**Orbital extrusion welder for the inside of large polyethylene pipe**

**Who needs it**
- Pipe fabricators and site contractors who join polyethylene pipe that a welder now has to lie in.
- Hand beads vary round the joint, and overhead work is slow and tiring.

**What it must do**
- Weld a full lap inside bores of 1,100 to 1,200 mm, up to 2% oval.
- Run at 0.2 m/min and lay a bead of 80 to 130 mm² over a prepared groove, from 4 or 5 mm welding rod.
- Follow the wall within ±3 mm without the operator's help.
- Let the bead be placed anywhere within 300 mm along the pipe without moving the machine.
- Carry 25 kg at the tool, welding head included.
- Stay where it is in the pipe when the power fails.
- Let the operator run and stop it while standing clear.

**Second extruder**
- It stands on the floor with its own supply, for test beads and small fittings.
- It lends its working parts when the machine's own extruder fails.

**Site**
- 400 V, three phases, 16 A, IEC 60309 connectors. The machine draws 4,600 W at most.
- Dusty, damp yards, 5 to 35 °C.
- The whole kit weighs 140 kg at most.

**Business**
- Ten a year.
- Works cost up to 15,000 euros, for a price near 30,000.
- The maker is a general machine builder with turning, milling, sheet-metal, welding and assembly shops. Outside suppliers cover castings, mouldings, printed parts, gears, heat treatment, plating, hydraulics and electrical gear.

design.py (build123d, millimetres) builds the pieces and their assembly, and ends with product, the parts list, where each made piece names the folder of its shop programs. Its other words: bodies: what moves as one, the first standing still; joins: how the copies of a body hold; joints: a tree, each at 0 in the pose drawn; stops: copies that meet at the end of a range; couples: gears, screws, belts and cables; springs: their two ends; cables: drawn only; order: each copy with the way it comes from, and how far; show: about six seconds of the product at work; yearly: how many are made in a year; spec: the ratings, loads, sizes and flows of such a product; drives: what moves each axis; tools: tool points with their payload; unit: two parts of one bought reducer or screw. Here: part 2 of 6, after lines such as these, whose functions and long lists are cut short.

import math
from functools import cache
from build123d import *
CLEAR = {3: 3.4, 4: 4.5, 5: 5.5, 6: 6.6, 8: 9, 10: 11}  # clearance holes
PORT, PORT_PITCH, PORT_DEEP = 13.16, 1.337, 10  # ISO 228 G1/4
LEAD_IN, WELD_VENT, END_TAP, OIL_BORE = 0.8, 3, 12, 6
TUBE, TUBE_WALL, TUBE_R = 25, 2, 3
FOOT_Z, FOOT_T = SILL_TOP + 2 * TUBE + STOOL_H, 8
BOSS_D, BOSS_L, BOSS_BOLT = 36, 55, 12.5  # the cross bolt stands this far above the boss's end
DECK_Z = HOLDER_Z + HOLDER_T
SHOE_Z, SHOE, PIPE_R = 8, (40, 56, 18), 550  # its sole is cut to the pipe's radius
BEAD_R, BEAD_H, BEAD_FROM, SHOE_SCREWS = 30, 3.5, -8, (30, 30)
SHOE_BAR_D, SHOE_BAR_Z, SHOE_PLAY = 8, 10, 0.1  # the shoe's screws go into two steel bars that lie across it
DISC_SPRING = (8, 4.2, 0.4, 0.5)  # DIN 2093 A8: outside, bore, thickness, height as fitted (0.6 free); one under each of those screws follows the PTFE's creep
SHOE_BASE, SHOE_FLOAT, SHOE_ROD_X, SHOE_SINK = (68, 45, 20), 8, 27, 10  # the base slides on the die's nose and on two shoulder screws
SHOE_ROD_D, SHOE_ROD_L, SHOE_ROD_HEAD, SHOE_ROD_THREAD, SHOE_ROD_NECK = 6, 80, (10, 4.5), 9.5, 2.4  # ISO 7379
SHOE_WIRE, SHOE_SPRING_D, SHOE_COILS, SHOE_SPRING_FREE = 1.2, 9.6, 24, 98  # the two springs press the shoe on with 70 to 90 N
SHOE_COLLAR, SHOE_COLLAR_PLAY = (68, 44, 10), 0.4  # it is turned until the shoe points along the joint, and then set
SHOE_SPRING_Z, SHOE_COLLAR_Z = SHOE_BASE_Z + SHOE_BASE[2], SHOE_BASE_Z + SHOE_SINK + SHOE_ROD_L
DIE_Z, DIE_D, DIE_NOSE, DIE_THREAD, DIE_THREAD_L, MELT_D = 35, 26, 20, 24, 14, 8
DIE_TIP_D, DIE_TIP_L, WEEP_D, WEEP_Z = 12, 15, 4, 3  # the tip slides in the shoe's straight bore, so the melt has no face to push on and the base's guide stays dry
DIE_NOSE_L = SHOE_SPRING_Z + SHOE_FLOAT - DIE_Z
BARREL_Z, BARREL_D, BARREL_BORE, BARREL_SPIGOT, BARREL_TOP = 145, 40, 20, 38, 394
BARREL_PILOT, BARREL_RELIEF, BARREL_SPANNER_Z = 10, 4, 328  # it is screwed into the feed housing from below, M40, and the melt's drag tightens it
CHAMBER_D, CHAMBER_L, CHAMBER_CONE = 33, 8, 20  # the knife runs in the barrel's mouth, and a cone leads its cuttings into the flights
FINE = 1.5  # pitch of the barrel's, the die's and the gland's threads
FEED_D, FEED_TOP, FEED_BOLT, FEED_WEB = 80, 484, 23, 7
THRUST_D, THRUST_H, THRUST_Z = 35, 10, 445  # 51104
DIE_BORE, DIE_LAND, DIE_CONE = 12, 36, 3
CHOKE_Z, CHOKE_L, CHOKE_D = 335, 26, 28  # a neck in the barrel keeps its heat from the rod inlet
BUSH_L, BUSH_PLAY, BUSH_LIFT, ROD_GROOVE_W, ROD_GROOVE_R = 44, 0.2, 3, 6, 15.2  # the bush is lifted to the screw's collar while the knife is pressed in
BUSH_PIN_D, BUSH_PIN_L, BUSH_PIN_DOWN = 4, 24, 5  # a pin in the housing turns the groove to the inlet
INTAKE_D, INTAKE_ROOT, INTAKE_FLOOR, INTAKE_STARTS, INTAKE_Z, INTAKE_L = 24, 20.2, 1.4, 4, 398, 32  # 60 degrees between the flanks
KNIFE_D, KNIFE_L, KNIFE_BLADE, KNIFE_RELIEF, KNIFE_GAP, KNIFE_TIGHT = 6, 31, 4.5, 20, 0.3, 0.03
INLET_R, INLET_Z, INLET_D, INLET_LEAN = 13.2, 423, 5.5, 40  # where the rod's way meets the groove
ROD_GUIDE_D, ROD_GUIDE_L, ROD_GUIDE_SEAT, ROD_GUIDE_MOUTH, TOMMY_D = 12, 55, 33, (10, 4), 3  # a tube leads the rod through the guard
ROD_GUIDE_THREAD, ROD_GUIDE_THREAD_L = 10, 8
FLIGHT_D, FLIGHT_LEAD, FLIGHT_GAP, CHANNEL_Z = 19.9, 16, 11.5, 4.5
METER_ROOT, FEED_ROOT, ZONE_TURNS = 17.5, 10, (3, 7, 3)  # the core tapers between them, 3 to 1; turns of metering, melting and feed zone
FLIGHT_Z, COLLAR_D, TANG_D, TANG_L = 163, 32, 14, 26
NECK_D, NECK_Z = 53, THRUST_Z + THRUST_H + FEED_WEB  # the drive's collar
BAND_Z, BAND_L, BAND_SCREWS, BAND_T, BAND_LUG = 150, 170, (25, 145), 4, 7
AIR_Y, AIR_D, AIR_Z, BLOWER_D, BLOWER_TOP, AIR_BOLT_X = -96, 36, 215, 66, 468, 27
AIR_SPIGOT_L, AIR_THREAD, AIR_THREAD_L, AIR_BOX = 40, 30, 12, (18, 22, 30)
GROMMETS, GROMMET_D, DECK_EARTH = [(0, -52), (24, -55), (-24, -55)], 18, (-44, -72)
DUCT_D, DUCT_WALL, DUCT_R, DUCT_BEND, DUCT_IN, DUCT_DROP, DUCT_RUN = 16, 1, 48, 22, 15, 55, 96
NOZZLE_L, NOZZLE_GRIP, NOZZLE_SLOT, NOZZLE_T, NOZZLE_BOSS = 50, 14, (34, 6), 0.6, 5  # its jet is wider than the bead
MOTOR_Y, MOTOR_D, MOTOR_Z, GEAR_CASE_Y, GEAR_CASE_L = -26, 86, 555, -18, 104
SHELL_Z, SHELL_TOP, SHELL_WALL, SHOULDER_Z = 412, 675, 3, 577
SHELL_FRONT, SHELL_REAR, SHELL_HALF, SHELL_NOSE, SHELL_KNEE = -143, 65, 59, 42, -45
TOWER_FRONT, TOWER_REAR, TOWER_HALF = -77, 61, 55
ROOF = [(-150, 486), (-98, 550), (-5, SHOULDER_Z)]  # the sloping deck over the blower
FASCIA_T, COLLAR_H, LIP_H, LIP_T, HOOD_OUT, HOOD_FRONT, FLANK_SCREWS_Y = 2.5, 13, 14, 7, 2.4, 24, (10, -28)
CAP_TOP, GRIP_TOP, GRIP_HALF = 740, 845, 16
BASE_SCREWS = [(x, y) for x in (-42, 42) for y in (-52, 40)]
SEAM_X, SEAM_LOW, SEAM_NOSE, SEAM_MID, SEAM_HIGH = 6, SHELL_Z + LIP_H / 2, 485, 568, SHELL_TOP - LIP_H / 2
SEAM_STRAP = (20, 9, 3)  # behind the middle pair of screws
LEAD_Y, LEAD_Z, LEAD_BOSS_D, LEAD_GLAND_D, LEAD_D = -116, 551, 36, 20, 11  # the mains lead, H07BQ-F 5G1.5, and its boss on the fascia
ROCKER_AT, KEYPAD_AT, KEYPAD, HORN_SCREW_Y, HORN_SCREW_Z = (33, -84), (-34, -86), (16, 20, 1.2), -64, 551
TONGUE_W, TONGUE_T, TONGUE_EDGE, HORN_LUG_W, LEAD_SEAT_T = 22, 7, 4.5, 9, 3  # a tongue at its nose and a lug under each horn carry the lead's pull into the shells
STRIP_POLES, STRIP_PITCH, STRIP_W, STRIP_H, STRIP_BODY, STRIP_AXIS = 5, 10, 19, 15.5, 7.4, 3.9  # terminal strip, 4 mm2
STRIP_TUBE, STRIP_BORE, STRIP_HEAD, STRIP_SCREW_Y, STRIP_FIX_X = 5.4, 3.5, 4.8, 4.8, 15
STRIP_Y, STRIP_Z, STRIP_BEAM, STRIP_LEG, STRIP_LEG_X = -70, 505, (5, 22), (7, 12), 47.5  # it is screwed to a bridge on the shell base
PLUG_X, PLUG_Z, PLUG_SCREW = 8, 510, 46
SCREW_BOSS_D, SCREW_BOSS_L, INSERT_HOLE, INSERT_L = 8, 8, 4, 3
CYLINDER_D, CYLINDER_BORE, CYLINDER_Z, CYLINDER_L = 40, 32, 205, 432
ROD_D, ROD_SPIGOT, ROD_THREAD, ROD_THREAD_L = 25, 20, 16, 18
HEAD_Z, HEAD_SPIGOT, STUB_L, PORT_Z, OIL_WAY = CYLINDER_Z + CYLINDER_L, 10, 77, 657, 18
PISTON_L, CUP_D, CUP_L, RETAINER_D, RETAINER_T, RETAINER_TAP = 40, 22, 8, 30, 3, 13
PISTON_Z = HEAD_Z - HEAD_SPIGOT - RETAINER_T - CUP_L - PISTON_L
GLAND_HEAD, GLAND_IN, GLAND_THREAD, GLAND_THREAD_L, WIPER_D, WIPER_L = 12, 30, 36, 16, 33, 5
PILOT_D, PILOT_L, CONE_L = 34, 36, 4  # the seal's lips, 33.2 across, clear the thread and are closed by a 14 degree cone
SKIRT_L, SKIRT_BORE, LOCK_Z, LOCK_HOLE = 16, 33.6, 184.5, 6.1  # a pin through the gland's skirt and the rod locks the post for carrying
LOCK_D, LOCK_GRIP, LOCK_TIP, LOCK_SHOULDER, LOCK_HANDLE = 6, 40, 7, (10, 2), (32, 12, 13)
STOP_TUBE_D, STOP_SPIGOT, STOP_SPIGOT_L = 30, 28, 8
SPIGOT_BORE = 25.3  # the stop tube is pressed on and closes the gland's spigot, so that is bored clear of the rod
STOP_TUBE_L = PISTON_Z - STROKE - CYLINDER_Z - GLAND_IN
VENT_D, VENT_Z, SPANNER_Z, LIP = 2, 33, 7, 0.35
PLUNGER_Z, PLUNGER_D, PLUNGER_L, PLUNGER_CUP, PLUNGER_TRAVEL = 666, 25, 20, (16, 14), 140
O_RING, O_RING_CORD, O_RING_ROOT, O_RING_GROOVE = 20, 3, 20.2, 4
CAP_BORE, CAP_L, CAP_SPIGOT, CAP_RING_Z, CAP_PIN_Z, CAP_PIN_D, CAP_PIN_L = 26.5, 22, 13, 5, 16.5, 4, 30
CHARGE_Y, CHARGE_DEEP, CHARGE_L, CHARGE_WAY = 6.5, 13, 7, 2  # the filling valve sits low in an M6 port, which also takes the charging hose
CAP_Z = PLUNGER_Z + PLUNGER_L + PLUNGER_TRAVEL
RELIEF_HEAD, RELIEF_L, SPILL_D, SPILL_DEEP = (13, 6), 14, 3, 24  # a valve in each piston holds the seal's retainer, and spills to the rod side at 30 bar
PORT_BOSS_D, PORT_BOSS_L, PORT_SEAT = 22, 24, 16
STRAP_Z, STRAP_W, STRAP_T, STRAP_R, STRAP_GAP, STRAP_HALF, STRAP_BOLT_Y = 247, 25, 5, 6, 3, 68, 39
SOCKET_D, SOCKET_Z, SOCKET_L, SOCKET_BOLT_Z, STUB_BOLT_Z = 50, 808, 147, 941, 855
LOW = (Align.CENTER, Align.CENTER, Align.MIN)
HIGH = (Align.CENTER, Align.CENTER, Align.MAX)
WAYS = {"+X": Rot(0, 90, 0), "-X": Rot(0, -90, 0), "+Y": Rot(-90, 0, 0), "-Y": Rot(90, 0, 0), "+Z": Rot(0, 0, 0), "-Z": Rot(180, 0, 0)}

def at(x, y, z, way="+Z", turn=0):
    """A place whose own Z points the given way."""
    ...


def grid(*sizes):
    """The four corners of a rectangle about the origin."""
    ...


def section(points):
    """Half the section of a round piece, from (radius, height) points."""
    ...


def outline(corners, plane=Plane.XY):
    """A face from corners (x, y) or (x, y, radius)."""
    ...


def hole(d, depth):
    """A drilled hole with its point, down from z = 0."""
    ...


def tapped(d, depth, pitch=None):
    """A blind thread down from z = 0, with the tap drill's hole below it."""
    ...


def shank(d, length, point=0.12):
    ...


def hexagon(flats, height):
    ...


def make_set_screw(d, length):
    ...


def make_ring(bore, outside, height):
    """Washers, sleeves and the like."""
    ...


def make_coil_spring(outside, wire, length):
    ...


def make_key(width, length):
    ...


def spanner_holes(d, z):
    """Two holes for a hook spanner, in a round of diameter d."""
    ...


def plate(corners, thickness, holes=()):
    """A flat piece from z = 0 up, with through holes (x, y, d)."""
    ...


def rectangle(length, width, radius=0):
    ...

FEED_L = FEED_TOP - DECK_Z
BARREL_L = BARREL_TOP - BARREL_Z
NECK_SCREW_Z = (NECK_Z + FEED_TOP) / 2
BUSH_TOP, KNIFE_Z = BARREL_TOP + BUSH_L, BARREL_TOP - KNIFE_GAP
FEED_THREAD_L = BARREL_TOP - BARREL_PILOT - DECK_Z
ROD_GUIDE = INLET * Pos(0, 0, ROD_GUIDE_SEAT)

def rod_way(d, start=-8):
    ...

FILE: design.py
def feed_housing_bores():
    """From the thread's relief up for the barrel's pilot, the bush and the thrust bearing, and from above for the drive's collar."""
    b, t, w, n, c = BARREL_SPIGOT / 2, THRUST_D / 2 + 0.05, BARREL_BORE / 2 + 2, NECK_D / 2 + 0.02, LEAD_IN
    relief, step, seat, neck = FEED_THREAD_L + BARREL_RELIEF, BUSH_TOP - DECK_Z, THRUST_Z + THRUST_H - DECK_Z, NECK_Z - DECK_Z
    r = BARREL_D / 2 + 0.25
    return ([(r, FEED_THREAD_L), (r, relief), (b + 0.2, relief), (b, relief + c), (b, step), (t, step), (t, seat), (w, seat)],
            [(w, neck), (n, neck), (n, FEED_L - c), (n + c, FEED_L)])


def make_feed_housing():
    lower, upper = feed_housing_bores()
    with BuildPart() as housing:
        revolve(section([(BARREL_D / 2, 0), (BARREL_D / 2, FEED_THREAD_L), *lower, *upper, (FEED_D / 2, FEED_L), (FEED_D / 2, 0)]), Axis.Z)
        with Locations(*[at(x, y, 0, "-Z") for x, y in grid(2 * FEED_BOLT, 2 * FEED_BOLT)]):
            add(tapped(6, END_TAP), mode=Mode.SUBTRACT)
        with Locations(at(0, 0, NECK_SCREW_Z - DECK_Z, "+X")):
            Hole(4)
        with Locations(at(0, 0, BUSH_TOP - BUSH_PIN_DOWN - DECK_Z, "-X")):
            Cylinder(BUSH_PIN_D / 2, FEED_D, align=LOW, mode=Mode.SUBTRACT)
        with Locations((0, 0, -DECK_Z)):
            add([rod_way(INLET_D), rod_way(ROD_GUIDE_D + 0.5, ROD_GUIDE_SEAT)], mode=Mode.SUBTRACT)
            add(ROD_GUIDE * tapped(ROD_GUIDE_THREAD, ROD_GUIDE_THREAD_L + 2.5), mode=Mode.SUBTRACT)
    return housing.part


def rod_guide_profile():
    """From the end of its thread to the shoulder, which seats on z = 0."""
    t, end = ROD_GUIDE_THREAD / 2, -ROD_GUIDE_THREAD_L
    return [(t - 1, end), (t, end + 1), (t, -2.5), (t - 1, -2.5), (t - 1, 0), (ROD_GUIDE_D / 2, 0)]


TOMMY_Z = ROD_GUIDE_L - ROD_GUIDE_MOUTH[1] - TOMMY_D


def make_rod_guide():
    mouth, deep = ROD_GUIDE_MOUTH
    with BuildPart() as guide:
        revolve(section([(INLET_D / 2, -ROD_GUIDE_THREAD_L), *rod_guide_profile(), (ROD_GUIDE_D / 2, ROD_GUIDE_L), (mouth / 2, ROD_GUIDE_L), (INLET_D / 2, ROD_GUIDE_L - deep)]), Axis.Z)
        with Locations(at(0, 0, TOMMY_Z, "+Y")):
            Hole(TOMMY_D / 2)
    return guide.part


def feed_bush_profile():
    r = BARREL_SPIGOT / 2 - 0.03
    return [(r, 0), (r, BUSH_L - LEAD_IN), (r - LEAD_IN, BUSH_L)]


BUSH_SLOT = (FEED_D / 2 - BUSH_PIN_L, BUSH_PIN_D + 0.2, BUSH_PIN_DOWN + BUSH_PIN_D)  # radius to the centre of its round inner end, width, depth


def make_feed_bush():
    """The lower end of its groove is the edge that the knife cuts against."""
    r, width, depth = BUSH_SLOT
    with BuildPart() as bush:
        revolve(section([(0, 0), *feed_bush_profile(), (0, BUSH_L)]), Axis.Z)
        Hole((INTAKE_D + BUSH_PLAY) / 2)
        Box(ROD_GROOVE_R, ROD_GROOVE_W, BUSH_L, align=(Align.MIN, Align.CENTER, Align.MIN), mode=Mode.SUBTRACT)
        with Locations((0, 0, -BARREL_TOP)):
            add(rod_way(INLET_D + 0.3), mode=Mode.SUBTRACT)
        with BuildSketch(Plane.XY.offset(BUSH_L)):
            SlotCenterPoint((-BARREL_SPIGOT / 2, 0), (-r, 0), width)
        extrude(amount=-depth, mode=Mode.SUBTRACT)
    return bush.part


# The flat behind each cutting edge; the knife lies along Z, and its +Y faces the bush.
# The edges lead as the right-hand screw turns, anticlockwise seen from the drive.
KNIFE_FLATS = [Rot(0, turn, 0) * at(KNIFE_D / 2, 0, KNIFE_L / 2 - KNIFE_BLADE, turn=KNIFE_RELIEF) for turn in (0, 180)]


def make_rod_knife():
    with BuildPart() as knife:
        Cylinder((KNIFE_D + KNIFE_TIGHT) / 2, KNIFE_L)
        chamfer(knife.edges().filter_by(GeomType.CIRCLE), 0.3)
        with Locations(*KNIFE_FLATS):
            Box(3 * KNIFE_D, KNIFE_D, KNIFE_BLADE, align=(Align.CENTER, Align.MIN, Align.MIN), mode=Mode.SUBTRACT)
    return knife.part


BARREL_THREAD_TOP, BARREL_THREAD_L = BARREL_L - BARREL_PILOT, BARREL_TOP - BARREL_PILOT - CHOKE_Z - CHOKE_L


def barrel_profile():
    """The pilot above the thread, and the knife's chamber from the mouth down."""
    r, s, m = BARREL_D / 2, BARREL_SPIGOT / 2 - 0.03, CHAMBER_D / 2
    return ([(r, BARREL_THREAD_TOP - 1), (s, BARREL_THREAD_TOP), (s, BARREL_L - 0.5), (s - 0.5, BARREL_L)],
            [(m, BARREL_L), (m, BARREL_L - CHAMBER_L), (BARREL_BORE / 2, BARREL_L - CHAMBER_L - CHAMBER_CONE)])


def make_extruder_barrel():
    pilot, chamber = barrel_profile()
    with BuildPart() as barrel:
        revolve(section([(BARREL_BORE / 2, 0), (BARREL_D / 2, 0), *pilot, *chamber]), Axis.Z)
        with Locations(at(0, 0, 0, "-Z")):
            add(tapped(DIE_THREAD, DIE_THREAD_L + 1, FINE), mode=Mode.SUBTRACT)
        with Locations((0, 0, CHOKE_Z - BARREL_Z)):
            add(make_ring(CHOKE_D, BARREL_D + 2, CHOKE_L), mode=Mode.SUBTRACT)
        add(spanner_holes(BARREL_D, BARREL_SPANNER_Z - BARREL_Z), mode=Mode.SUBTRACT)
    return barrel.part


TANG_Z = NECK_Z - 2 - FLIGHT_Z
EXTRUDER_SCREW_L = TANG_Z + TANG_L
METER_TOP, TAPER_TOP, FLIGHT_L = [sum(ZONE_TURNS[:k]) * FLIGHT_LEAD for k in (1, 2, 3)]
RUN_OUT_D, RUN_OUT = FEED_ROOT - 0.2, (FLIGHT_L + CHANNEL_Z - 0.5, KNIFE_Z - KNIFE_D - FLIGHT_Z)  # the neck under the knife, where the channel starts
INTAKE_FROM, INTAKE_TO = INTAKE_Z - FLIGHT_Z, INTAKE_Z + INTAKE_L - FLIGHT_Z
SCREW_KEY = (TANG_Z + 13, 20)


def extruder_screw_profile():
    """From the tip to the collar's face, and on from the bearing's seat to the tang's end."""
    f, g, j, t = FLIGHT_D / 2, INTAKE_D / 2, BARREL_BORE / 2 - 0.01, TANG_D / 2 - 0.01
    collar, seat = BUSH_TOP + BUSH_LIFT - FLIGHT_Z, THRUST_Z - FLIGHT_Z
    return ([(f - 3, 0), (f, 3), (f, INTAKE_FROM), (g, INTAKE_FROM), (g, INTAKE_TO), (f, INTAKE_TO), (f, collar), (COLLAR_D / 2, collar)],
            [(COLLAR_D / 2, seat), (j, seat), (j, TANG_Z), (t, TANG_Z), (t, EXTRUDER_SCREW_L - LEAD_IN), (t - LEAD_IN, EXTRUDER_SCREW_L)])


def groove_turn(points):
    """One turn of a right-handed groove of the screw, from its section."""
    with BuildPart() as groove:
        with BuildLine() as path:
            Helix(FLIGHT_LEAD, FLIGHT_LEAD, points[0][0])
        sweep(section(points), path.wire(), is_frenet=True)
    return groove.part


@cache
def make_extruder_screw():
    front, rear = extruder_screw_profile()
    root, out = RUN_OUT_D / 2 - 0.5, FLIGHT_D / 2 + 1
    channel_turn = groove_turn([(root, 0), (out, 0), (out, FLIGHT_GAP), (root, FLIGHT_GAP)])
    floor, crest = INTAKE_ROOT / 2, INTAKE_D / 2 + 0.1
    mouth = INTAKE_FLOOR / 2 + (crest - floor) * math.tan(math.radians(30))
    intake_turn = groove_turn([(floor, -INTAKE_FLOOR / 2), (crest, -mouth), (crest, mouth), (floor, INTAKE_FLOOR / 2)])
    with BuildPart() as screw:
        revolve(section([(0, 0), *front, *rear, (0, EXTRUDER_SCREW_L)]), Axis.Z)
        with Locations((0, 0, RUN_OUT[0])):
            add(make_ring(RUN_OUT_D, COLLAR_D, RUN_OUT[1] - RUN_OUT[0]), mode=Mode.SUBTRACT)
        for k in range(-1, sum(ZONE_TURNS)):
            with Locations((0, 0, k * FLIGHT_LEAD + CHANNEL_Z)):
                add(channel_turn, mode=Mode.SUBTRACT)
        revolve(section([(0, 0), (METER_ROOT / 2, 0), (METER_ROOT / 2, METER_TOP), (FEED_ROOT / 2, TAPER_TOP), (FEED_ROOT / 2, RUN_OUT[0]),
                         (RUN_OUT_D / 2, RUN_OUT[0]), (RUN_OUT_D / 2, RUN_OUT[1]), (0, RUN_OUT[1])]), Axis.Z)
        revolve(section([*front[:2], (out, 4), (out, 0)]), Axis.Z, mode=Mode.SUBTRACT)
        for z in range(INTAKE_FROM - FLIGHT_LEAD - 1, INTAKE_TO + 2, FLIGHT_LEAD // INTAKE_STARTS):
            with Locations((0, 0, z)):
                add(intake_turn, mode=Mode.SUBTRACT)
        with Locations(at(0, 0, KNIFE_Z - FLIGHT_Z, "+Y")):
            Hole(KNIFE_D / 2)
        with Locations(at(0, TANG_D / 2 - 3, SCREW_KEY[0], "+Y", 90)):
            add(make_key(5, SCREW_KEY[1]), mode=Mode.SUBTRACT)
    return screw.part


DIE_L = BARREL_Z - DIE_Z
DIE_FLANGE_D, DIE_FLANGE_Z, DIE_SPANNER_Z = BARREL_D - 4, SHOE_COLLAR_Z + SHOE_COLLAR[2] - DIE_Z, DIE_L - 7


def die_profile():
    """From the tip up to the flange, which seats on the barrel, and on to the end of its thread."""
    n, b, r, t = DIE_NOSE / 2 - 0.03, DIE_D / 2, DIE_FLANGE_D / 2, DIE_THREAD / 2
    tip = [(DIE_TIP_D / 2 - 0.4, -DIE_TIP_L), (DIE_TIP_D / 2 - SHOE_PLAY / 2, 0.5 - DIE_TIP_L), (DIE_TIP_D / 2 - SHOE_PLAY / 2, 0)]
    return ([*tip, (n - LEAD_IN, 0), (n, LEAD_IN), (n, DIE_NOSE_L), (b - 0.5, DIE_NOSE_L), (b, DIE_NOSE_L + 0.5), (b, DIE_FLANGE_Z), (r, DIE_FLANGE_Z), (r, DIE_L)],
            [(t - 1.2, DIE_L), (t - 1.2, DIE_L + 3), (t, DIE_L + 3), (t, DIE_L + DIE_THREAD_L - 1.2), (t - 1.2, DIE_L + DIE_THREAD_L)])


def make_die():
    nose, thread = die_profile()
    top = DIE_L + DIE_THREAD_L
    with BuildPart() as die:
        revolve(section([(MELT_D / 2, -DIE_TIP_L), *nose, *thread, (DIE_BORE / 2 + DIE_CONE, top), (DIE_BORE / 2, top - DIE_CONE), (MELT_D / 2, top - DIE_CONE)]), Axis.Z)
        with Locations((0, 0, top)):
            add(hole(DIE_BORE, top - DIE_LAND), mode=Mode.SUBTRACT)
        add(spanner_holes(DIE_FLANGE_D, DIE_SPANNER_Z), mode=Mode.SUBTRACT)
    return die.part


SHOE_BARS = [at(0, s * SHOE_SCREWS[1] / 2, SHOE_BAR_Z, "+X") for s in (-1, 1)]


def make_welding_shoe():
    with BuildPart() as shoe:
        Box(*SHOE, align=LOW)
        Hole(DIE_TIP_D / 2)
        with Locations(at(0, 0, PIPE_R, "+X")):
            Cylinder(PIPE_R, 2 * SHOE[0], mode=Mode.INTERSECT)
        with Locations(at(0, BEAD_FROM, BEAD_H - BEAD_R, "+Y")):  # the hollow behind the outlet spans the pipe's groove and forms the bead
            Cylinder(BEAD_R, SHOE[1], align=LOW, mode=Mode.SUBTRACT)
        with Locations(*[(x, y, SHOE[2]) for x, y in grid(*SHOE_SCREWS)]):
            Cylinder(2.5, SHOE[2] - SHOE_BAR_Z, align=HIGH, mode=Mode.SUBTRACT)
        with Locations(*SHOE_BARS):
            Hole((SHOE_BAR_D + SHOE_PLAY) / 2)
    return shoe.part


def make_shoe_bar():
    with BuildPart() as bar:
        Cylinder(SHOE_BAR_D / 2, SHOE[0])
        with Locations(*[at(0, 0, s * SHOE_SCREWS[0] / 2, "+X") for s in (-1, 1)]):
            Hole(2)
    return bar.part


def make_disc_spring():
    outside, bore, t, height = DISC_SPRING
    with BuildPart() as disc:
        revolve(section([(outside / 2, 0), (outside / 2, t), (bore / 2, height), (bore / 2, height - t)]), Axis.Z)
    return disc.part


def make_shoe_base():
    with BuildPart() as base:
        Box(*SHOE_BASE, align=LOW)
        Hole(DIE_NOSE / 2)
        with Locations(at(0, 0, WEEP_Z, "+Y")):  # what creeps past the die's tip comes out here
            Hole(WEEP_D / 2)
        with Locations(*grid(*SHOE_SCREWS)):
            Hole(CLEAR[4] / 2)
        with Locations(at(-SHOE_ROD_X, 0, 0, "-Z"), at(SHOE_ROD_X, 0, 0, "-Z")):
            CounterBoreHole(CLEAR[SHOE_ROD_D] / 2, SHOE_ROD_HEAD[0] / 2 + 0.5, SHOE_SINK)
    return base.part


def make_shoe_collar():
    length, width, t = SHOE_COLLAR
    with BuildPart() as collar:
        add(plate(rectangle(length, width, 12), t, [(0, 0, DIE_D + SHOE_COLLAR_PLAY), (-SHOE_ROD_X, 0, 5), (SHOE_ROD_X, 0, 5)]))
        with Locations(at(0, 0, t / 2, "+Y")):
            Cylinder(3, width, align=LOW, mode=Mode.SUBTRACT)
    return collar.part

def make_shoe_spring():
    return make_coil_spring(SHOE_SPRING_D, SHOE_WIRE, SHOE_COLLAR_Z - SHOE_SPRING_Z)


def make_shoulder_screw():
    """Its shoulder seats on z = 0, and its thread points down."""
    r, (head, high) = SHOE_ROD_D / 2, SHOE_ROD_HEAD
    with BuildPart() as screw:
        revolve(section([(0, -SHOE_ROD_THREAD), (2, -SHOE_ROD_THREAD), (2.5, 0.5 - SHOE_ROD_THREAD), (2.5, -SHOE_ROD_NECK), (1.9, -SHOE_ROD_NECK), (1.9, 0), (r, 0), (r, SHOE_ROD_L),
                         (head / 2, SHOE_ROD_L), (head / 2, SHOE_ROD_L + high), (0, SHOE_ROD_L + high)]), Axis.Z)
        with BuildSketch(Plane.XY.offset(SHOE_ROD_L + high)):
            RegularPolygon(1.5, 6, major_radius=False)
        extrude(amount=-2.4, mode=Mode.SUBTRACT)
    return screw.part


BALL_D, BALL_CIRCLE = 5.5, (BARREL_BORE + THRUST_D) / 2


def make_thrust_washer(bore, outside):
    """Its back lies on z = 0."""
    with BuildPart() as washer:
        add(make_ring(bore, outside, 3.4))
        with Locations((0, 0, THRUST_H / 2 + 0.1)):
            Torus(BALL_CIRCLE / 2, BALL_D / 2 + 0.11, mode=Mode.SUBTRACT)
    return washer.part


def make_thrust_cage():
    with BuildPart() as cage:
        Cylinder(THRUST_D / 2 - 0.5, 2)
        Hole(BARREL_BORE / 2 + 0.5)
        with PolarLocations(BALL_CIRCLE / 2, 13):
            Sphere(BALL_D / 2)
    return cage.part


def band_screws(bore, heights):
    return [at(0, bore / 2 + BAND_T + 6, z, "+X") for z in heights]


def make_band_heater(bore, length, screws):
    r = bore / 2 + BAND_T
    with BuildPart() as band:
        Cylinder(r, length, align=LOW)
        with Locations((0, -r - 4, length - 20)):
            Box(22, 16, 34)  # terminal box
        with Locations((0, r + 4, 0)):
            Box(2 * BAND_LUG, 14, length, align=LOW)  # clamping bars
            Box(2, r, length, align=LOW, mode=Mode.SUBTRACT)
        Hole(bore / 2)
        with Locations(*band_screws(bore, screws)):
            Hole(2.5)
            Cylinder(CLEAR[5] / 2, BAND_LUG, align=LOW, mode=Mode.SUBTRACT)
    return band.part


def make_air_blower():
    """Its flange seats on z = 0, and its spigot passes the deck."""
    r, t, top = AIR_D / 2, AIR_THREAD / 2, BLOWER_TOP - DECK_Z
    low = -AIR_SPIGOT_L - AIR_THREAD_L
    with BuildPart() as blower:
        revolve(section([(12, low), (t, low), (t, -AIR_SPIGOT_L), (r, -AIR_SPIGOT_L), (r, 0), (BLOWER_D / 2, 0), (BLOWER_D / 2, top - 6), (BLOWER_D / 2 - 6, top), (12, top)]), Axis.Z)
        with Locations((-AIR_BOLT_X, 0), (AIR_BOLT_X, 0)):
            Cylinder(2.5, 12, align=LOW, mode=Mode.SUBTRACT)
    return blower.part


def make_air_heater():
    """Hangs from z = 0, on the blower's thread."""
    r, t, low = AIR_D / 2, AIR_THREAD / 2, AIR_Z - DECK_Z + AIR_SPIGOT_L
    with BuildPart() as heater:
        revolve(section([(DUCT_D / 2 + 0.05, low), (15, low), (15, low + 16), (r, low + 26), (r, 0), (t, 0), (t, low + 28), (DUCT_D / 2 - 1, low + 20), (DUCT_D / 2 - 1, low + DUCT_IN),
                         (DUCT_D / 2 + 0.05, low + DUCT_IN)]), Axis.Z)
        with Locations((r - 2, 0, -4)):
            Box(*AIR_BOX, align=(Align.MIN, Align.CENTER, Align.MAX))  # terminal box
        with Locations(at(0, 0, low + 8, "-Y")):
            Cylinder(2.5, AIR_D, align=LOW, mode=Mode.SUBTRACT)
    return heater.part


def make_air_duct():
    """Starts at the origin, runs down and leans toward the shoe."""
    with BuildPart() as duct:
        with BuildLine(Plane.YZ) as path:
            Line((0, 0), (0, -DUCT_DROP))
            bend = JernArc((0, -DUCT_DROP), (0, -1), DUCT_R, DUCT_BEND)
            PolarLine(bend @ 1, DUCT_RUN, DUCT_BEND - 90)
        with BuildSketch():
            Circle(DUCT_D / 2)
            Circle(DUCT_D / 2 - DUCT_WALL, mode=Mode.SUBTRACT)
        sweep(path=path.wire())
    return duct.part


NOZZLE_SCREW = at(0, -DUCT_D / 2 - NOZZLE_BOSS, NOZZLE_GRIP / 2, "-Y")


def make_air_nozzle():
    """The duct ends on z = 0, and the mouth points down."""
    r, (wide, narrow) = DUCT_D / 2, NOZZLE_SLOT
    with BuildPart() as nozzle:
        for grow, mode in ((NOZZLE_T, Mode.ADD), (0, Mode.SUBTRACT)):
            with BuildSketch():
                Circle(r + grow - DUCT_WALL * (mode == Mode.SUBTRACT))
            with BuildSketch(Plane.XY.offset(-NOZZLE_L)):
                SlotOverall(wide + 2 * grow, narrow + 2 * grow)
            loft(mode=mode)
        add(make_ring(DUCT_D, DUCT_D + 2 * NOZZLE_T, NOZZLE_GRIP))
        with Locations(NOZZLE_SCREW):
            Cylinder(4, NOZZLE_BOSS + 1, align=HIGH)
            Cylinder(2, NOZZLE_BOSS + 2, align=HIGH, mode=Mode.SUBTRACT)
        Cylinder(r + 0.05, NOZZLE_GRIP, align=LOW, mode=Mode.SUBTRACT)
    return nozzle.part


# The drive is one bought unit; its pieces are drawn at their heights above the floor.


def make_drive_gear_case():
    with BuildPart() as case:
        with Locations((0, 0, NECK_Z)):
            Cylinder(NECK_D / 2, FEED_TOP - NECK_Z + 1, align=LOW)
        with BuildSketch(Plane.XY.offset(FEED_TOP + 1)):
            with Locations((0, -12)):
                SlotOverall(92, 68, rotation=90)
        with BuildSketch(Plane.XY.offset(MOTOR_Z)):
            with Locations((0, GEAR_CASE_Y)):
                SlotOverall(GEAR_CASE_L, MOTOR_D + 2, rotation=90)
        loft()
        with Locations((0, -8, FEED_TOP + 14)):
            Cylinder(32, MOTOR_Z - FEED_TOP - 24, align=LOW, mode=Mode.SUBTRACT)
        with Locations((0, 0, NECK_Z)):
            Cylinder(12.55, 50, align=LOW, mode=Mode.SUBTRACT)
        with Locations((0, MOTOR_Y, MOTOR_Z)):
            Cylinder(5.05, 12, align=HIGH, mode=Mode.SUBTRACT)
    return case.part


def make_drive_spindle():
    with BuildPart() as spindle:
        revolve(section([(TANG_D / 2, NECK_Z), (12.5, NECK_Z), (12.5, 499), (21, 499), (21, 525), (6, 525), (6, MOTOR_Z - 10.6), (0, MOTOR_Z - 10.6), (0, NECK_Z + TANG_L), (TANG_D / 2, NECK_Z + TANG_L)]), Axis.Z)
        with Locations((0, TANG_D / 2, NECK_Z)):
            Box(5, 4.6, TANG_L, align=LOW, mode=Mode.SUBTRACT)
    return spindle.part


def make_drive_armature():
    """Pinion, fan, lamination stack and commutator on one shaft."""
    with BuildPart() as armature:
        revolve(section([(0, 505), (4.5, 505), (4.5, 540), (5, 540), (5, 558), (34, 558), (34, 568), (8, 570), (22, 582), (24, 590), (24, 650), (21, 660), (14, 664),
                         (14, 684), (5, 684), (5, 700), (0, 700)]), Axis.Z)
    return armature.part


def make_drive_field():
    with BuildPart() as field:
        with Locations((0, 0, 590)):
            add(make_ring(49, MOTOR_D - 8, 60))
    return field.part


CAP_SCREWS = [at(s * 27, -52, CAP_TOP - 8) for s in (-1, 1)]


def make_drive_housing():
    """Field housing, ribbed end cap and loop handle."""
    cap = SHELL_TOP + COLLAR_H + 1.5
    side_view = outline([(30, cap), (30, GRIP_TOP - 12, 9), (-60, GRIP_TOP + 2, 200), (-116, GRIP_TOP - 2, 22), (-112, 752, 40), (-70, cap)], Plane.YZ)
    with BuildPart() as seam:
        extrude(side_view, amount=0.4, both=True)
        extrude(offset(side_view, -0.8, mode=Mode.PRIVATE), amount=0.4, both=True, mode=Mode.SUBTRACT)
    with BuildPart() as handle:
        extrude(side_view, amount=GRIP_HALF, both=True)
        extrude(outline([(0, CAP_TOP - 5), (0, 805, 9), (-88, 812, 14), (-88, 756, 20), (-68, CAP_TOP - 5)], Plane.YZ), amount=GRIP_HALF, both=True, mode=Mode.SUBTRACT)
        fillet([e for side in (0, -1) for e in handle.faces().sort_by(Axis.X)[side].edges() if e.center().Z > CAP_TOP - 4], 7.5)
        add(seam.part, mode=Mode.SUBTRACT)  # where its halves meet
    with BuildPart() as cord_boss:
        with Locations((0, 18, GRIP_TOP - 30)):
            Box(2 * GRIP_HALF + 2, 22, 34, align=LOW)
        fillet(cord_boss.edges(), 5)
    with BuildPart() as housing:
        for z, half, front, rear in ((cap, 47, -73, 24), (cap + 30, 45, -71, 20), (CAP_TOP, 38, -62, 10)):
            with BuildSketch(Plane.XY.offset(z)):
                with Locations((0, (front + rear) / 2)):
                    RectangleRounded(2 * half, rear - front, 20)
        loft()
        with Locations(*[(x, MOTOR_Y - 14 + 7 * k, CAP_TOP) for x in (-38, 38) for k in range(7)]):
            Box(28, 3.5, 44, mode=Mode.SUBTRACT)  # cooling slots
        add([handle.part, cord_boss.part])
        with Locations((0, MOTOR_Y, MOTOR_Z)):
            Cylinder(MOTOR_D / 2, cap - MOTOR_Z + 1, align=LOW)
            Cylinder(MOTOR_D / 2 - 4, cap - MOTOR_Z - 2, align=LOW, mode=Mode.SUBTRACT)
            Cylinder(5.05, 147, align=LOW, mode=Mode.SUBTRACT)
        with Locations(at(-GRIP_HALF, -100, 826, "-X"), at(-GRIP_HALF, -95, 742, "-X")):
            Cylinder(3, 6, mode=Mode.SUBTRACT)  # screw wells
        with Locations(*CAP_SCREWS):
            Cylinder(4.5, 20, align=LOW, mode=Mode.SUBTRACT)
            Cylinder(2, 12, align=HIGH, mode=Mode.SUBTRACT)
        add(make_drive_trigger(), mode=Mode.SUBTRACT)
    return housing.part


@cache
def make_drive_trigger():
    """With its lock button."""
    with BuildPart() as trigger:
        extrude(outline([(-3, 824), (-3, 784, 2), (-22, 791, 10), (-44, 790, 2), (-44, 812), (-20, 824)], Plane.YZ), amount=7, both=True)
        with Locations(at(0, -13, 818, "-X")):
            Cylinder(4.5, GRIP_HALF + 4, align=LOW)
    return trigger.part


# The guards are drawn at their heights above the floor too.


def shell_plan(z, inset=0.0):
    half, front, rear = SHELL_HALF - inset, SHELL_FRONT + inset, SHELL_REAR - inset
    right = [(SHELL_NOSE - 0.85 * inset, front, 40 - inset), (half, SHELL_KNEE, 200 - inset), (half, rear, 26 - inset)]
    return outline(right + [(-x, y, r) for x, y, r in reversed(right)], Plane.XY.offset(z))


def tower_plan(z, inset=0.0):
    half, front, rear = TOWER_HALF - inset, TOWER_FRONT + inset, TOWER_REAR - inset
    right = [(half, front, 45 - inset), (half, rear, 24 - inset)]
    return outline(right + [(-x, y, r) for x, y, r in reversed(right)], Plane.XY.offset(z))


def under_roof(lift=0.0):
    """All that lies below the sloping deck, raised by lift."""
    (y0, z0), (y1, z1), (y2, z2) = ROOF
    with BuildPart() as block:
        extrude(outline([(y0, DECK_Z), (y0, z0 + 1.6 * lift), (y1 - 0.5 * lift, z1 + 0.9 * lift), (y2, z2 + lift), (-y0, z2 + lift), (-y0, DECK_Z)], Plane.YZ), amount=2 * SHELL_HALF, both=True)
    return block.part


def guard_body(inset):
    with BuildPart() as body:
        extrude(shell_plan(SHELL_Z, inset), amount=SHELL_TOP - SHELL_Z, dir=(0, 0, 1))
        add(under_roof(-inset), mode=Mode.INTERSECT)
        extrude(tower_plan(ROOF[0][1], inset), amount=SHELL_TOP - ROOF[0][1], dir=(0, 0, 1))
    return body.part


def on_roof(x, y, lift=0.0):
    """A place on the deck's upper slope, its Z square to it."""
    (y1, z1), (y2, z2) = ROOF[1:]
    slope = math.atan2(z2 - z1, y2 - y1)
    return Pos(x, y, z1 + (y - y1) * math.tan(slope)) * Rot(math.degrees(slope), 0, 0) * Pos(0, 0, lift)


def beside_seam(y, z):
    return [at(s * SEAM_X, y, z, "-Y") for s in (-1, 1)]


def on_flanks(half, y, z):
    return [at(-half, y, z, "-X"), at(half, y, z, "+X")]


SKIRT_SCREWS = beside_seam(SHELL_FRONT, SEAM_LOW) + on_flanks(SHELL_HALF, FLANK_SCREWS_Y[0], SEAM_LOW)
COLLAR_SCREWS = beside_seam(TOWER_FRONT, SEAM_HIGH) + [screw for y in FLANK_SCREWS_Y for screw in on_flanks(TOWER_HALF, y, SEAM_HIGH)]
STRAP_SCREWS = beside_seam(TOWER_FRONT, SEAM_MID)
PLUG_SCREWS = [at(PLUG_X + 10, SHELL_REAR, PLUG_Z + s * PLUG_SCREW, "+Y") for s in (-1, 1)]
HOOD_SCREWS = [at(s * 20, TOWER_REAR + HOOD_OUT, SHOULDER_Z + 50, "+Y") for s in (-1, 1)] + on_flanks(TOWER_HALF + HOOD_OUT, HOOD_FRONT + 5, SHOULDER_Z + 9)
FLANK_SLOPE = (SHELL_HALF - SHELL_NOSE) / (SHELL_KNEE - SHELL_FRONT)
NOSE_SCREWS = beside_seam(SHELL_FRONT, SEAM_NOSE)
HORN_SCREWS = [at(s * (SHELL_NOSE + FLANK_SLOPE * (HORN_SCREW_Y - SHELL_FRONT)), HORN_SCREW_Y, HORN_SCREW_Z, turn=s * (90 - math.degrees(math.atan(FLANK_SLOPE)))) * WAYS["-Y"] for s in (-1, 1)]


@cache
def fascia_tongues(play=0.0):
    """They hang from the fascia through the deck, behind the shells' wall; with play, their slots."""
    with BuildPart() as tongues:
        for place, width in ((at(0, SHELL_FRONT, SEAM_NOSE, "-Y"), TONGUE_W), *[(screw, HORN_LUG_W) for screw in HORN_SCREWS]):
            with Locations(place * Pos(0, -TONGUE_EDGE)):
                Box(width + 2 * play, 40, SHELL_WALL + TONGUE_T + play, align=(Align.CENTER, Align.MIN, Align.MAX))
        extrude(shell_plan(SHELL_Z, SHELL_WALL + 0.2 - play), amount=SHELL_TOP - SHELL_Z, dir=(0, 0, 1), mode=Mode.INTERSECT)
        extrude(tower_plan(SHELL_Z, play - 0.4), amount=SHELL_TOP - SHELL_Z, dir=(0, 0, 1), mode=Mode.SUBTRACT)
        add(under_roof(1), mode=Mode.INTERSECT)
    return tongues.part


def guard_half(side):
    with BuildPart() as shell:
        add(guard_body(0))
        add(guard_body(SHELL_WALL), mode=Mode.SUBTRACT)
        with BuildSketch(Plane.YZ):  # air inlets
            with Locations(*[(y, 504) for y in (-32, -20, -8, 4)]):
                SlotOverall(20, 7, rotation=90)
        extrude(amount=2 * SHELL_HALF, both=True, mode=Mode.SUBTRACT)
        with Locations((side * SHELL_HALF, 28, 492)):
            Box(1.6, 18, 90, mode=Mode.SUBTRACT)  # recess for the name plate
        with Locations(*[Pos(side * TOWER_HALF, y, 622) * Rot(-22, 0, 0) for y in (-12, 6)]):
            Box(2, 5, 78, mode=Mode.SUBTRACT)  # styling creases
        with Locations(*SKIRT_SCREWS, *COLLAR_SCREWS, *STRAP_SCREWS, *NOSE_SCREWS, *HORN_SCREWS):
            Hole(CLEAR[3] / 2, depth=SHELL_WALL + 1)
        add([rod_way(ROD_GUIDE_D + 1), fascia_tongues(0.3)], mode=Mode.SUBTRACT)
        with Locations((0, LEAD_Y, LEAD_Z)):
            Cylinder(LEAD_BOSS_D / 2 - FASCIA_T, 80, mode=Mode.SUBTRACT)
        with Locations(on_roof(*ROCKER_AT)):
            Box(15, 21, 20, mode=Mode.SUBTRACT)
        with Locations(on_roof(*KEYPAD_AT)):
            Hole(3, depth=10)
        with Locations(*beyond(PLUG_SCREWS, -1), *beyond(HOOD_SCREWS, -HOOD_OUT - 1)):
            Cylinder(SCREW_BOSS_D / 2, SCREW_BOSS_L - 1, align=HIGH)
            Hole(1.15, depth=SCREW_BOSS_L)
        with Locations(at(PLUG_X + 10, SHELL_REAR, PLUG_Z, "+Y")):
            Hole(9, depth=SHELL_WALL + 1)
        split(bisect_by=Plane.YZ.offset(0.2 * side), keep=Keep.TOP if side > 0 else Keep.BOTTOM)
    return shell.part


def make_left_shell():
    return guard_half(-1)


def make_right_shell():
    return guard_half(1)


def make_seam_strap():
    return plate(rectangle(*SEAM_STRAP[:2], 2), SEAM_STRAP[2], [(-SEAM_X, 0, 3), (SEAM_X, 0, 3)])


def make_shell_base():
    lip = SHELL_WALL + 0.2
    with BuildPart() as base:
        loft([shell_plan(DECK_Z, 6), shell_plan(SHELL_Z)], ruled=True)
        extrude(shell_plan(SHELL_Z, lip), amount=LIP_H, dir=(0, 0, 1))
        loft([shell_plan(DECK_Z + SHELL_WALL, 9), shell_plan(SHELL_Z - 8, 4.5), shell_plan(SHELL_Z, lip + LIP_T), shell_plan(SHELL_Z + LIP_H, lip + LIP_T)], ruled=True, mode=Mode.SUBTRACT)
        with BuildSketch(Plane.XY.offset(DECK_Z)):
            Circle(FEED_D / 2 + 1)
            with Locations((0, AIR_Y)):
                Circle(BLOWER_D / 2 + 1)
            with Locations((0, AIR_Y / 2)):
                Rectangle(30, -AIR_Y)
            with Locations(*GROMMETS):
                Circle(GROMMET_D / 2 + 3)
        extrude(amount=SHELL_WALL, mode=Mode.SUBTRACT)
        with Locations(*[(x, y, DECK_Z) for x, y in BASE_SCREWS]):
            Hole(CLEAR[4] / 2, depth=SHELL_WALL)
        with Locations(*SKIRT_SCREWS):
            Hole(1.15, depth=lip + LIP_T + 1)
        with Locations((0, STRIP_Y, STRIP_Z + STRIP_BEAM[1] / 2)):
            Box(2 * STRIP_LEG_X, *STRIP_BEAM, align=(Align.CENTER, Align.MIN, Align.MAX))
            with GridLocations(2 * STRIP_LEG_X, 1, 2, 1):
                Box(*STRIP_LEG, STRIP_Z - SHELL_Z, align=(Align.CENTER, Align.MIN, Align.MAX))
        with Locations(*STRIP_SCREWS):
            Cylinder(SCREW_BOSS_D / 2, SCREW_BOSS_L + 1, align=HIGH)
            Hole(1.15, depth=SCREW_BOSS_L + 1)
    return base.part


STRIP = at(0, STRIP_Y, STRIP_Z, "-Y")  # its own Y points up
STRIP_SCREWS = [STRIP * Pos(s * STRIP_FIX_X, 0) for s in (-1, 1)]
STRIP_WAYS = [at((k - (STRIP_POLES - 1) / 2) * STRIP_PITCH, 0, STRIP_AXIS, "+Y") for k in range(STRIP_POLES)]
STRIP_CLAMPS = [Pos(way.position.X, s * STRIP_SCREW_Y, STRIP_AXIS) for way in STRIP_WAYS for s in (-1, 1)]


def make_strip_housing():
    with BuildPart() as housing:
        Box(STRIP_POLES * STRIP_PITCH - 3, 5.6, 2.5, align=LOW)
        with GridLocations(STRIP_PITCH, 1, STRIP_POLES, 1):
            Box(STRIP_PITCH - 1, STRIP_W, STRIP_BODY, align=LOW)
        with GridLocations(STRIP_PITCH, 1, STRIP_POLES - 1, 1):
            Hole(1.6)
        with Locations(*STRIP_CLAMPS):
            Cylinder(STRIP_HEAD / 2 + 1, STRIP_H - STRIP_AXIS, align=LOW)
            Cylinder(STRIP_HEAD / 2 + 0.2, STRIP_H, align=LOW, mode=Mode.SUBTRACT)
        with Locations(*STRIP_WAYS):
            Hole(STRIP_TUBE / 2 + 0.03)
    return housing.part


def make_strip_tube():
    """With its two clamping screws; it lies along Y."""
    with BuildPart() as tube:
        with GridLocations(1, 2 * STRIP_SCREW_Y, 1, 2):
            Cylinder(1.5, 7, align=LOW)
            with Locations((0, 0, 9)):
                Cylinder(STRIP_HEAD / 2, 2, align=HIGH)
                Box(STRIP_HEAD + 1, 0.8, 1.8, mode=Mode.SUBTRACT)
        with Locations(WAYS["+Y"]):
            Cylinder(STRIP_TUBE / 2, STRIP_W - 4)
            Hole(STRIP_BORE / 2)
    return tube.part


def make_shell_collar():
    """Closes the guard round the motor; the drive's gear case passes its opening."""
    lip = SHELL_WALL + 0.2
    with BuildPart() as collar:
        loft([tower_plan(SHELL_TOP, -2.4), tower_plan(SHELL_TOP + COLLAR_H - 4, -2.4), tower_plan(SHELL_TOP + COLLAR_H, 2)], ruled=True)
        extrude(tower_plan(SHELL_TOP, lip), amount=LIP_H, dir=(0, 0, -1))
        extrude(tower_plan(SHELL_TOP - LIP_H, lip + 3), amount=LIP_H + COLLAR_H - SHELL_WALL, dir=(0, 0, 1), mode=Mode.SUBTRACT)
        with BuildSketch(Plane.XY.offset(SHELL_TOP)):
            with Locations((0, GEAR_CASE_Y)):
                SlotOverall(GEAR_CASE_L + 1, MOTOR_D + 3, rotation=90)
        extrude(amount=COLLAR_H, mode=Mode.SUBTRACT)
        with Locations(*COLLAR_SCREWS):
            Hole(INSERT_HOLE / 2, depth=lip + LIP_T)
    return collar.part


def make_shell_hood():
    """Runs down from the collar behind the motor."""
    with BuildPart() as hood:
        extrude(tower_plan(SHOULDER_Z + 3, -HOOD_OUT), amount=SHELL_TOP - SHOULDER_Z - 3.3, dir=(0, 0, 1))
        extrude(Pos(0, -0.3) * tower_plan(SHOULDER_Z, -0.3), amount=SHELL_TOP - SHOULDER_Z, dir=(0, 0, 1), mode=Mode.SUBTRACT)
        split(bisect_by=Plane.XZ.offset(-HOOD_FRONT), keep=Keep.BOTTOM)
        with Locations(*HOOD_SCREWS):
            Hole(1.6, depth=SHELL_WALL)
    return hood.part


def make_fascia():
    with BuildPart() as fascia:
        extrude(shell_plan(SHELL_Z, 1), amount=SHELL_TOP - SHELL_Z, dir=(0, 0, 1))
        add(under_roof(FASCIA_T), mode=Mode.INTERSECT)
        with Locations((0, LEAD_Y, LEAD_Z)):
            Cylinder(LEAD_BOSS_D / 2, 40, align=HIGH)
        add(under_roof(), mode=Mode.SUBTRACT)
        extrude(tower_plan(SHELL_Z, -0.4), amount=SHELL_TOP - SHELL_Z, dir=(0, 0, 1), mode=Mode.SUBTRACT)
        split(bisect_by=Plane.XZ.offset(36))
        with Locations((0, LEAD_Y, LEAD_Z)):
            Hole(LEAD_GLAND_D / 2 + 0.2)
        add(fascia_tongues())
        with Locations((0, LEAD_Y, LEAD_Z - LEAD_SEAT_T)):
            Cylinder(LEAD_BOSS_D / 2 - FASCIA_T, 40, align=HIGH, mode=Mode.SUBTRACT)
        with Locations((0, TOWER_FRONT, SEAM_MID)):
            Box(SEAM_STRAP[0], 2 * SHELL_WALL, 40, mode=Mode.SUBTRACT)  # lets it down past the heads of the seam's screws
        with Locations(on_roof(*ROCKER_AT)):
            Box(13, 19.2, 20, mode=Mode.SUBTRACT)
        with Locations(on_roof(*KEYPAD_AT)):
            Hole(3, depth=10)
        with Locations(*NOSE_SCREWS, *HORN_SCREWS):
            Hole(1.15, depth=SHELL_WALL + TONGUE_T + 1)
    return fascia.part


def make_keypad():
    """Sets the blower's air volume."""
    width, length, t = KEYPAD
    with BuildPart() as keypad:
        add(plate(rectangle(width, length, 2), t))
        with Locations((0, length / 4, t)):
            Box(width - 4, length / 2 - 3, 0.6, mode=Mode.SUBTRACT)  # display
        with Locations((0, -length / 4, t)):
            with GridLocations(6.5, 4.5, 2, 2):
                Box(4.5, 3, 1.2)
    return keypad.part


def make_rocker_switch():
    with BuildPart() as switch:
        Box(15, 21, 2, align=LOW)
        Box(12.8, 19, 14, align=HIGH)
        with Locations(Pos(0, 0, 2) * Rot(12, 0, 0)):
            Box(10, 15, 5)
        with Locations((0, 0, -FASCIA_T - 0.1)):
            Box(6, 20.2, 2, align=HIGH)  # snap catches
    return switch.part


@cache
def make_cable_gland(d=16, boot=0):
    """Metric, pitch 1.5; with a boot it has a spiral bend relief of that length."""
    r, bore = d / 2, 0.3 * d + 0.3
    with BuildPart() as gland:
        add(hexagon(d + 4, 4))
        revolve(section([(0, -8), (r, -8), (r, 0), (r - 0.4, 4), (r - 0.4, 6), (r + 2.3, 6), (r + 2.3, 19), (r - 0.5, 25), (0, 25)]), Axis.Z)
        for k in range(boot // 6):
            with Locations((0, 0, 25 + 6 * k)):
                Cylinder(bore + 0.8, 6, align=LOW)
                Cylinder(bore + 3.2 - 0.3 * k, 3.5, align=LOW)
        Hole(bore)
    return gland.part


def make_head_connector():
    """Its flange lies on z = 0; the lead comes in from -Y."""
    with BuildPart() as plug:
        with BuildSketch():
            RectangleRounded(28, 2 * PLUG_SCREW + 12, 4)
        extrude(amount=3)
        with BuildSketch():
            RectangleRounded(34, 76, 6)
        extrude(amount=62)
        fillet(plug.edges().group_by(Axis.Z)[-1], 5)
        with Locations(at(0, -38, 42, "-Y")):
            add(hexagon(22, 18))
            Hole(4.6, depth=30)
        with Locations(at(0, 0, 30, "+X")):
            Cylinder(11, 38)  # pivots of the locking lever
        with Locations((0, -PLUG_SCREW), (0, PLUG_SCREW)):
            Hole(1.6)
    return plug.part


# ======== Posts

ROD_Z = FOOT_Z - BOSS_L
ROD_L = PISTON_Z + ROD_THREAD_L - ROD_Z
HEAD_L = SOCKET_Z - HEAD_Z


def rod_profile():
    """The foot end and the threaded piston end."""
    s, r, t, c = ROD_SPIGOT / 2 - 0.05, ROD_D / 2, ROD_THREAD / 2, LEAD_IN
    foot, seat = BOSS_L + FOOT_T, ROD_L - ROD_THREAD_L
    return ([(s - c, 0), (s, c), (s, foot), (r - 0.6, foot), (r, foot + 2)],
            [(r, seat - 0.5), (r - 0.5, seat), (t - 1.5, seat), (t - 1.5, seat + 4), (t, seat + 4), (t, ROD_L - 1.5), (t - 1.5, ROD_L)])


def make_piston_rod():
    foot, top = rod_profile()
    with BuildPart() as rod:
        revolve(section([(0, 0), *foot, *top, (0, ROD_L)]), Axis.Z)
        with Locations(at(0, 0, BOSS_BOLT, "+Y")):
            Hole(CLEAR[8] / 2)
        with Locations(at(0, 0, LOCK_Z - ROD_Z, "+Y")):
            Hole(LOCK_HOLE / 2)
        with Locations((0, 0, ROD_L)):
            add(hole(SPILL_D + 1, SPILL_DEEP + SPILL_D), mode=Mode.SUBTRACT)
        with Locations(at(0, 0, ROD_L - SPILL_DEEP, "+Y")):
            Hole(SPILL_D / 2)
    return rod.part


def piston_profile():
    r, s, c = CYLINDER_BORE / 2 - 0.04, CUP_D / 2, LEAD_IN
    return [(r - c, 0), (r, c), (r, PISTON_L), (s, PISTON_L), (s, PISTON_L + CUP_L - c), (s - c, PISTON_L + CUP_L)]


def make_piston():
    with BuildPart() as piston:
        revolve(section([(0, 0), *piston_profile(), (0, PISTON_L + CUP_L)]), Axis.Z)
        with Locations(at(0, 0, 0, "-Z")):
            add(tapped(ROD_THREAD, ROD_THREAD_L + 3), mode=Mode.SUBTRACT)
        with Locations((0, 0, PISTON_L + CUP_L)):
            add(tapped(8, RETAINER_TAP), mode=Mode.SUBTRACT)
        Hole(SPILL_D / 2)
        add(spanner_holes(2 * piston_profile()[1][0], SPANNER_Z), mode=Mode.SUBTRACT)
    return piston.part


def make_piston_seal():
    """U-cup as fitted, its lips toward the oil; each stands out 0.6 before fitting."""
    r, w, h = CUP_D / 2, (CYLINDER_BORE - CUP_D) / 2, CUP_L - 1
    with BuildPart() as seal:
        revolve(section([(r + 0.5 * w, 0.55 * h), (r + 0.3 * w, h), (r + 0.12 * w, h), (r, 0.82 * h), (r, 0), (r + 0.93 * w, 0), (r + 0.95 * w, 0.4 * h),
                         (r + w, 0.82 * h), (r + 0.88 * w, h), (r + 0.7 * w, h)]), Axis.Z)
    return seal.part


def make_seal_retainer():
    return make_ring(CLEAR[8], RETAINER_D, RETAINER_T)


def make_relief_valve():
    """Drawn shut: the oil goes in at its head and out at its tip."""
    with BuildPart() as valve:
        add(hexagon(*RELIEF_HEAD))
        revolve(shank(8, RELIEF_L), Axis.Z)
        with Locations((0, 0, RELIEF_HEAD[1]), (0, 0, -RELIEF_L)):
            Hole(SPILL_D / 2, depth=4)
    return valve.part


def make_stop_tube():
    with BuildPart() as tube:
        add(make_ring(STOP_TUBE_D - 2 * TUBE_WALL, STOP_TUBE_D, STOP_TUBE_L))
        Cylinder(STOP_SPIGOT / 2, STOP_SPIGOT_L + 0.5, align=LOW, mode=Mode.SUBTRACT)
    return tube.part


def barrel_mouth():
    """From the thread's core through the gland's pilot bore and the cone to the working bore."""
    core, pilot, end = (GLAND_THREAD - FINE) / 2, PILOT_D / 2, GLAND_THREAD_L + 5
    return [(core, end), (pilot, end + 1), (pilot, PILOT_L), (CYLINDER_BORE / 2, PILOT_L + CONE_L)]


def make_cylinder_barrel():
    thread, mouth = GLAND_THREAD / 2, barrel_mouth()
    with BuildPart() as barrel:
        revolve(section([(CYLINDER_BORE / 2, CYLINDER_L), (CYLINDER_D / 2, CYLINDER_L), (CYLINDER_D / 2, 0), (thread, 0), (thread, GLAND_THREAD_L + 1), (mouth[0][0], GLAND_THREAD_L + 1), *mouth]), Axis.Z)
        with Locations(at(0, 0, VENT_Z, "+Y")):
            Cylinder(VENT_D / 2, CYLINDER_D, align=LOW, mode=Mode.SUBTRACT)  # the rod side breathes here
    return barrel.part


GLAND_Z = CYLINDER_Z - GLAND_HEAD


def gland_profile():
    """Outside, and inside down to the skirt; the wiper's recess starts at z = 0, and the barrel seats on the head at z = GLAND_HEAD."""
    r, t, p, c = CYLINDER_D / 2, GLAND_THREAD / 2, PILOT_D / 2 - 0.05, LEAD_IN
    end, seat, s = GLAND_HEAD + GLAND_THREAD_L, GLAND_HEAD + GLAND_IN, STOP_SPIGOT / 2 + 0.03
    top, free, guide = seat + STOP_SPIGOT_L, SPIGOT_BORE / 2, ROD_D / 2 + 0.04
    return ([(r - c, -SKIRT_L), (r, c - SKIRT_L), (r, GLAND_HEAD), (t - 1.2, GLAND_HEAD), (t - 1.2, GLAND_HEAD + 3), (t, GLAND_HEAD + 3), (t, end - 1.05), (p, end), (p, seat - 0.5), (p - 0.5, seat),
             (s, seat), (s, top - 0.4), (s - 0.4, top)],
            [(free + 0.3, top), (free, top - 0.3), (free, seat - 2), (guide, seat - 3), (guide, WIPER_L), (WIPER_D / 2, WIPER_L), (WIPER_D / 2, 0), (SKIRT_BORE / 2, -1), (SKIRT_BORE / 2, -SKIRT_L)])


def make_gland():
    outside, inside = gland_profile()
    with BuildPart() as gland:
        revolve(section(outside + inside), Axis.Z)
        add(spanner_holes(CYLINDER_D, SPANNER_Z), mode=Mode.SUBTRACT)
        with Locations(at(0, 0, LOCK_Z - GLAND_Z, "+Y")):  # marked out and drilled with the gland screwed home
            Hole(LOCK_HOLE / 2)
    return gland.part


def make_lock_pin():
    """Its shoulder seats on z = 0; the two balls behind the grip aren't drawn"""
    with BuildPart() as pin:
        revolve(shank(LOCK_D, LOCK_GRIP + LOCK_TIP), Axis.Z)
        Cylinder(LOCK_SHOULDER[0] / 2, LOCK_SHOULDER[1], align=LOW)
        Cylinder(LOCK_D / 2, LOCK_SHOULDER[1] + LOCK_HANDLE[2] + 3.5, align=LOW)  # ends in the release button
    return pin.part


def make_lock_handle():
    with BuildPart() as handle:
        with BuildSketch(Plane.XY.offset(LOCK_SHOULDER[1])):
            SlotOverall(*LOCK_HANDLE[:2])
        extrude(amount=LOCK_HANDLE[2])
        fillet(handle.edges().filter_by(Plane.XY), 1.5)
        Hole(LOCK_D / 2)
    return handle.part

def make_wiper():
    with BuildPart() as wiper:
        revolve(section([(WIPER_D / 2 + 0.1, 0), (WIPER_D / 2 + 0.1, WIPER_L), (ROD_D / 2 + 1, WIPER_L), (ROD_D / 2 - LIP, -2), (ROD_D / 2 + 1, -2), (ROD_D / 2 + 2.5, 0)]), Axis.Z)
    return wiper.part


def cylinder_head_profile():
    r, s, u, c = CYLINDER_D / 2, CYLINDER_BORE / 2 - 0.05, CYLINDER_BORE / 2 - 0.15, LEAD_IN
    top = HEAD_L + STUB_L
    return [(s - c, -HEAD_SPIGOT), (s, c - HEAD_SPIGOT), (s, 0), (r, 0)], [(r, HEAD_L), (u, HEAD_L), (u, top - 2), (u - 1, top)]


def accumulator_bore():
    """From the top: a wider mouth takes the O-ring past the cross holes, and a cone closes it into the reamed bore."""
    m, r, cap, floor = CAP_BORE / 2, PLUNGER_D / 2, CAP_Z + CAP_SPIGOT - HEAD_Z, PLUNGER_Z - HEAD_Z
    return [(m + 0.5, HEAD_L + STUB_L), (m, HEAD_L + STUB_L - 1), (m, cap - 1), (r, cap - 4), (r, floor + 1), (r - 0.1, floor + 1), (r - 0.1, floor), (OIL_WAY / 2, floor)]


def make_cylinder_head():
    spigot, stub = cylinder_head_profile()
    with BuildPart() as head:
        revolve(section([(OIL_WAY / 2, -HEAD_SPIGOT), *spigot, *stub, *accumulator_bore()]), Axis.Z)
        with Locations(at(0, 0, CAP_Z + CAP_PIN_Z - HEAD_Z, "+X")):
            Hole(CAP_PIN_D / 2)
        with Locations(at(0, 0, PORT_Z - HEAD_Z, "-X")):
            Cylinder(OIL_BORE / 2, CYLINDER_D, align=LOW, mode=Mode.SUBTRACT)
        with Locations(at(-PORT_SEAT, 0, PORT_Z - HEAD_Z, "-X")):
            Cylinder(PORT_BOSS_D / 2 + 0.1, CYLINDER_D, align=LOW, mode=Mode.SUBTRACT)
        with Locations(at(0, 0, STUB_BOLT_Z - HEAD_Z, "+Y")):
            Hole(CLEAR[10] / 2)
    return head.part


def plunger_profile():
    r = PLUNGER_D / 2 - 0.03
    return [(r - 1.5, 0), (r, 1.5), (r, PLUNGER_L - 0.5), (r - 0.5, PLUNGER_L)]


def make_plunger():
    with BuildPart() as plunger:
        revolve(section([(0, 0), *plunger_profile(), (0, PLUNGER_L)]), Axis.Z)
        with Locations((0, 0, (PLUNGER_L - O_RING_GROOVE) / 2)):
            add(make_ring(O_RING_ROOT, PLUNGER_D, O_RING_GROOVE), mode=Mode.SUBTRACT)
        with Locations((0, 0, PLUNGER_L)):
            Hole(PLUNGER_CUP[0] / 2, depth=PLUNGER_CUP[1])
    return plunger.part


def make_plunger_ring():
    with BuildPart() as ring:
        Torus((O_RING + O_RING_CORD) / 2, O_RING_CORD / 2)
    return ring.part


def spring_cap_profile():
    s, r = PLUNGER_D / 2 - 0.03, CAP_BORE / 2 - 0.1
    return [(s - LEAD_IN, 0), (s, LEAD_IN), (s, CAP_SPIGOT - 1), (r, CAP_SPIGOT), (r, CAP_L)]


def make_spring_cap():
    with BuildPart() as cap:
        revolve(section([(0, 0), *spring_cap_profile(), (0, CAP_L)]), Axis.Z)
        with Locations((0, 0, CAP_RING_Z - O_RING_GROOVE / 2)):
            add(make_ring(O_RING_ROOT, PLUNGER_D, O_RING_GROOVE), mode=Mode.SUBTRACT)
        with Locations(at(0, 0, CAP_PIN_Z, "+X")):
            Hole(CAP_PIN_D / 2)
        with Locations((0, CHARGE_Y, CAP_L)):
            add(tapped(6, CHARGE_DEEP), mode=Mode.SUBTRACT)
            Hole(CHARGE_WAY / 2)
    return cap.part


def make_filling_valve():
    with BuildPart() as valve:
        add(make_set_screw(6, CHARGE_L))
        with Locations((0, 0, -1)):
            Cylinder(0.5, 3, align=HIGH)  # the charging hose presses this pin
    return valve.part


def make_port_boss():
    with BuildPart() as boss:
        add(make_ring(OIL_BORE, PORT_BOSS_D, PORT_BOSS_L))
        with Locations((0, 0, PORT_BOSS_L)):
            add(tapped(PORT, PORT_DEEP + 2, PORT_PITCH), mode=Mode.SUBTRACT)
    return boss.part


# The half strap's centre line: a flat ear, a tight bend, the arc round the barrel, and the same again.
STRAP_ARC_R = CYLINDER_D / 2 + STRAP_T / 2
STRAP_BEND_R = STRAP_R + STRAP_T / 2
STRAP_EAR_X = STRAP_GAP / 2 + STRAP_T / 2
STRAP_TURN = math.degrees(math.acos((STRAP_EAR_X + STRAP_BEND_R) / (STRAP_ARC_R + STRAP_BEND_R)))
STRAP_EAR_L = STRAP_HALF - (STRAP_ARC_R + STRAP_BEND_R) * math.sin(math.radians(STRAP_TURN))
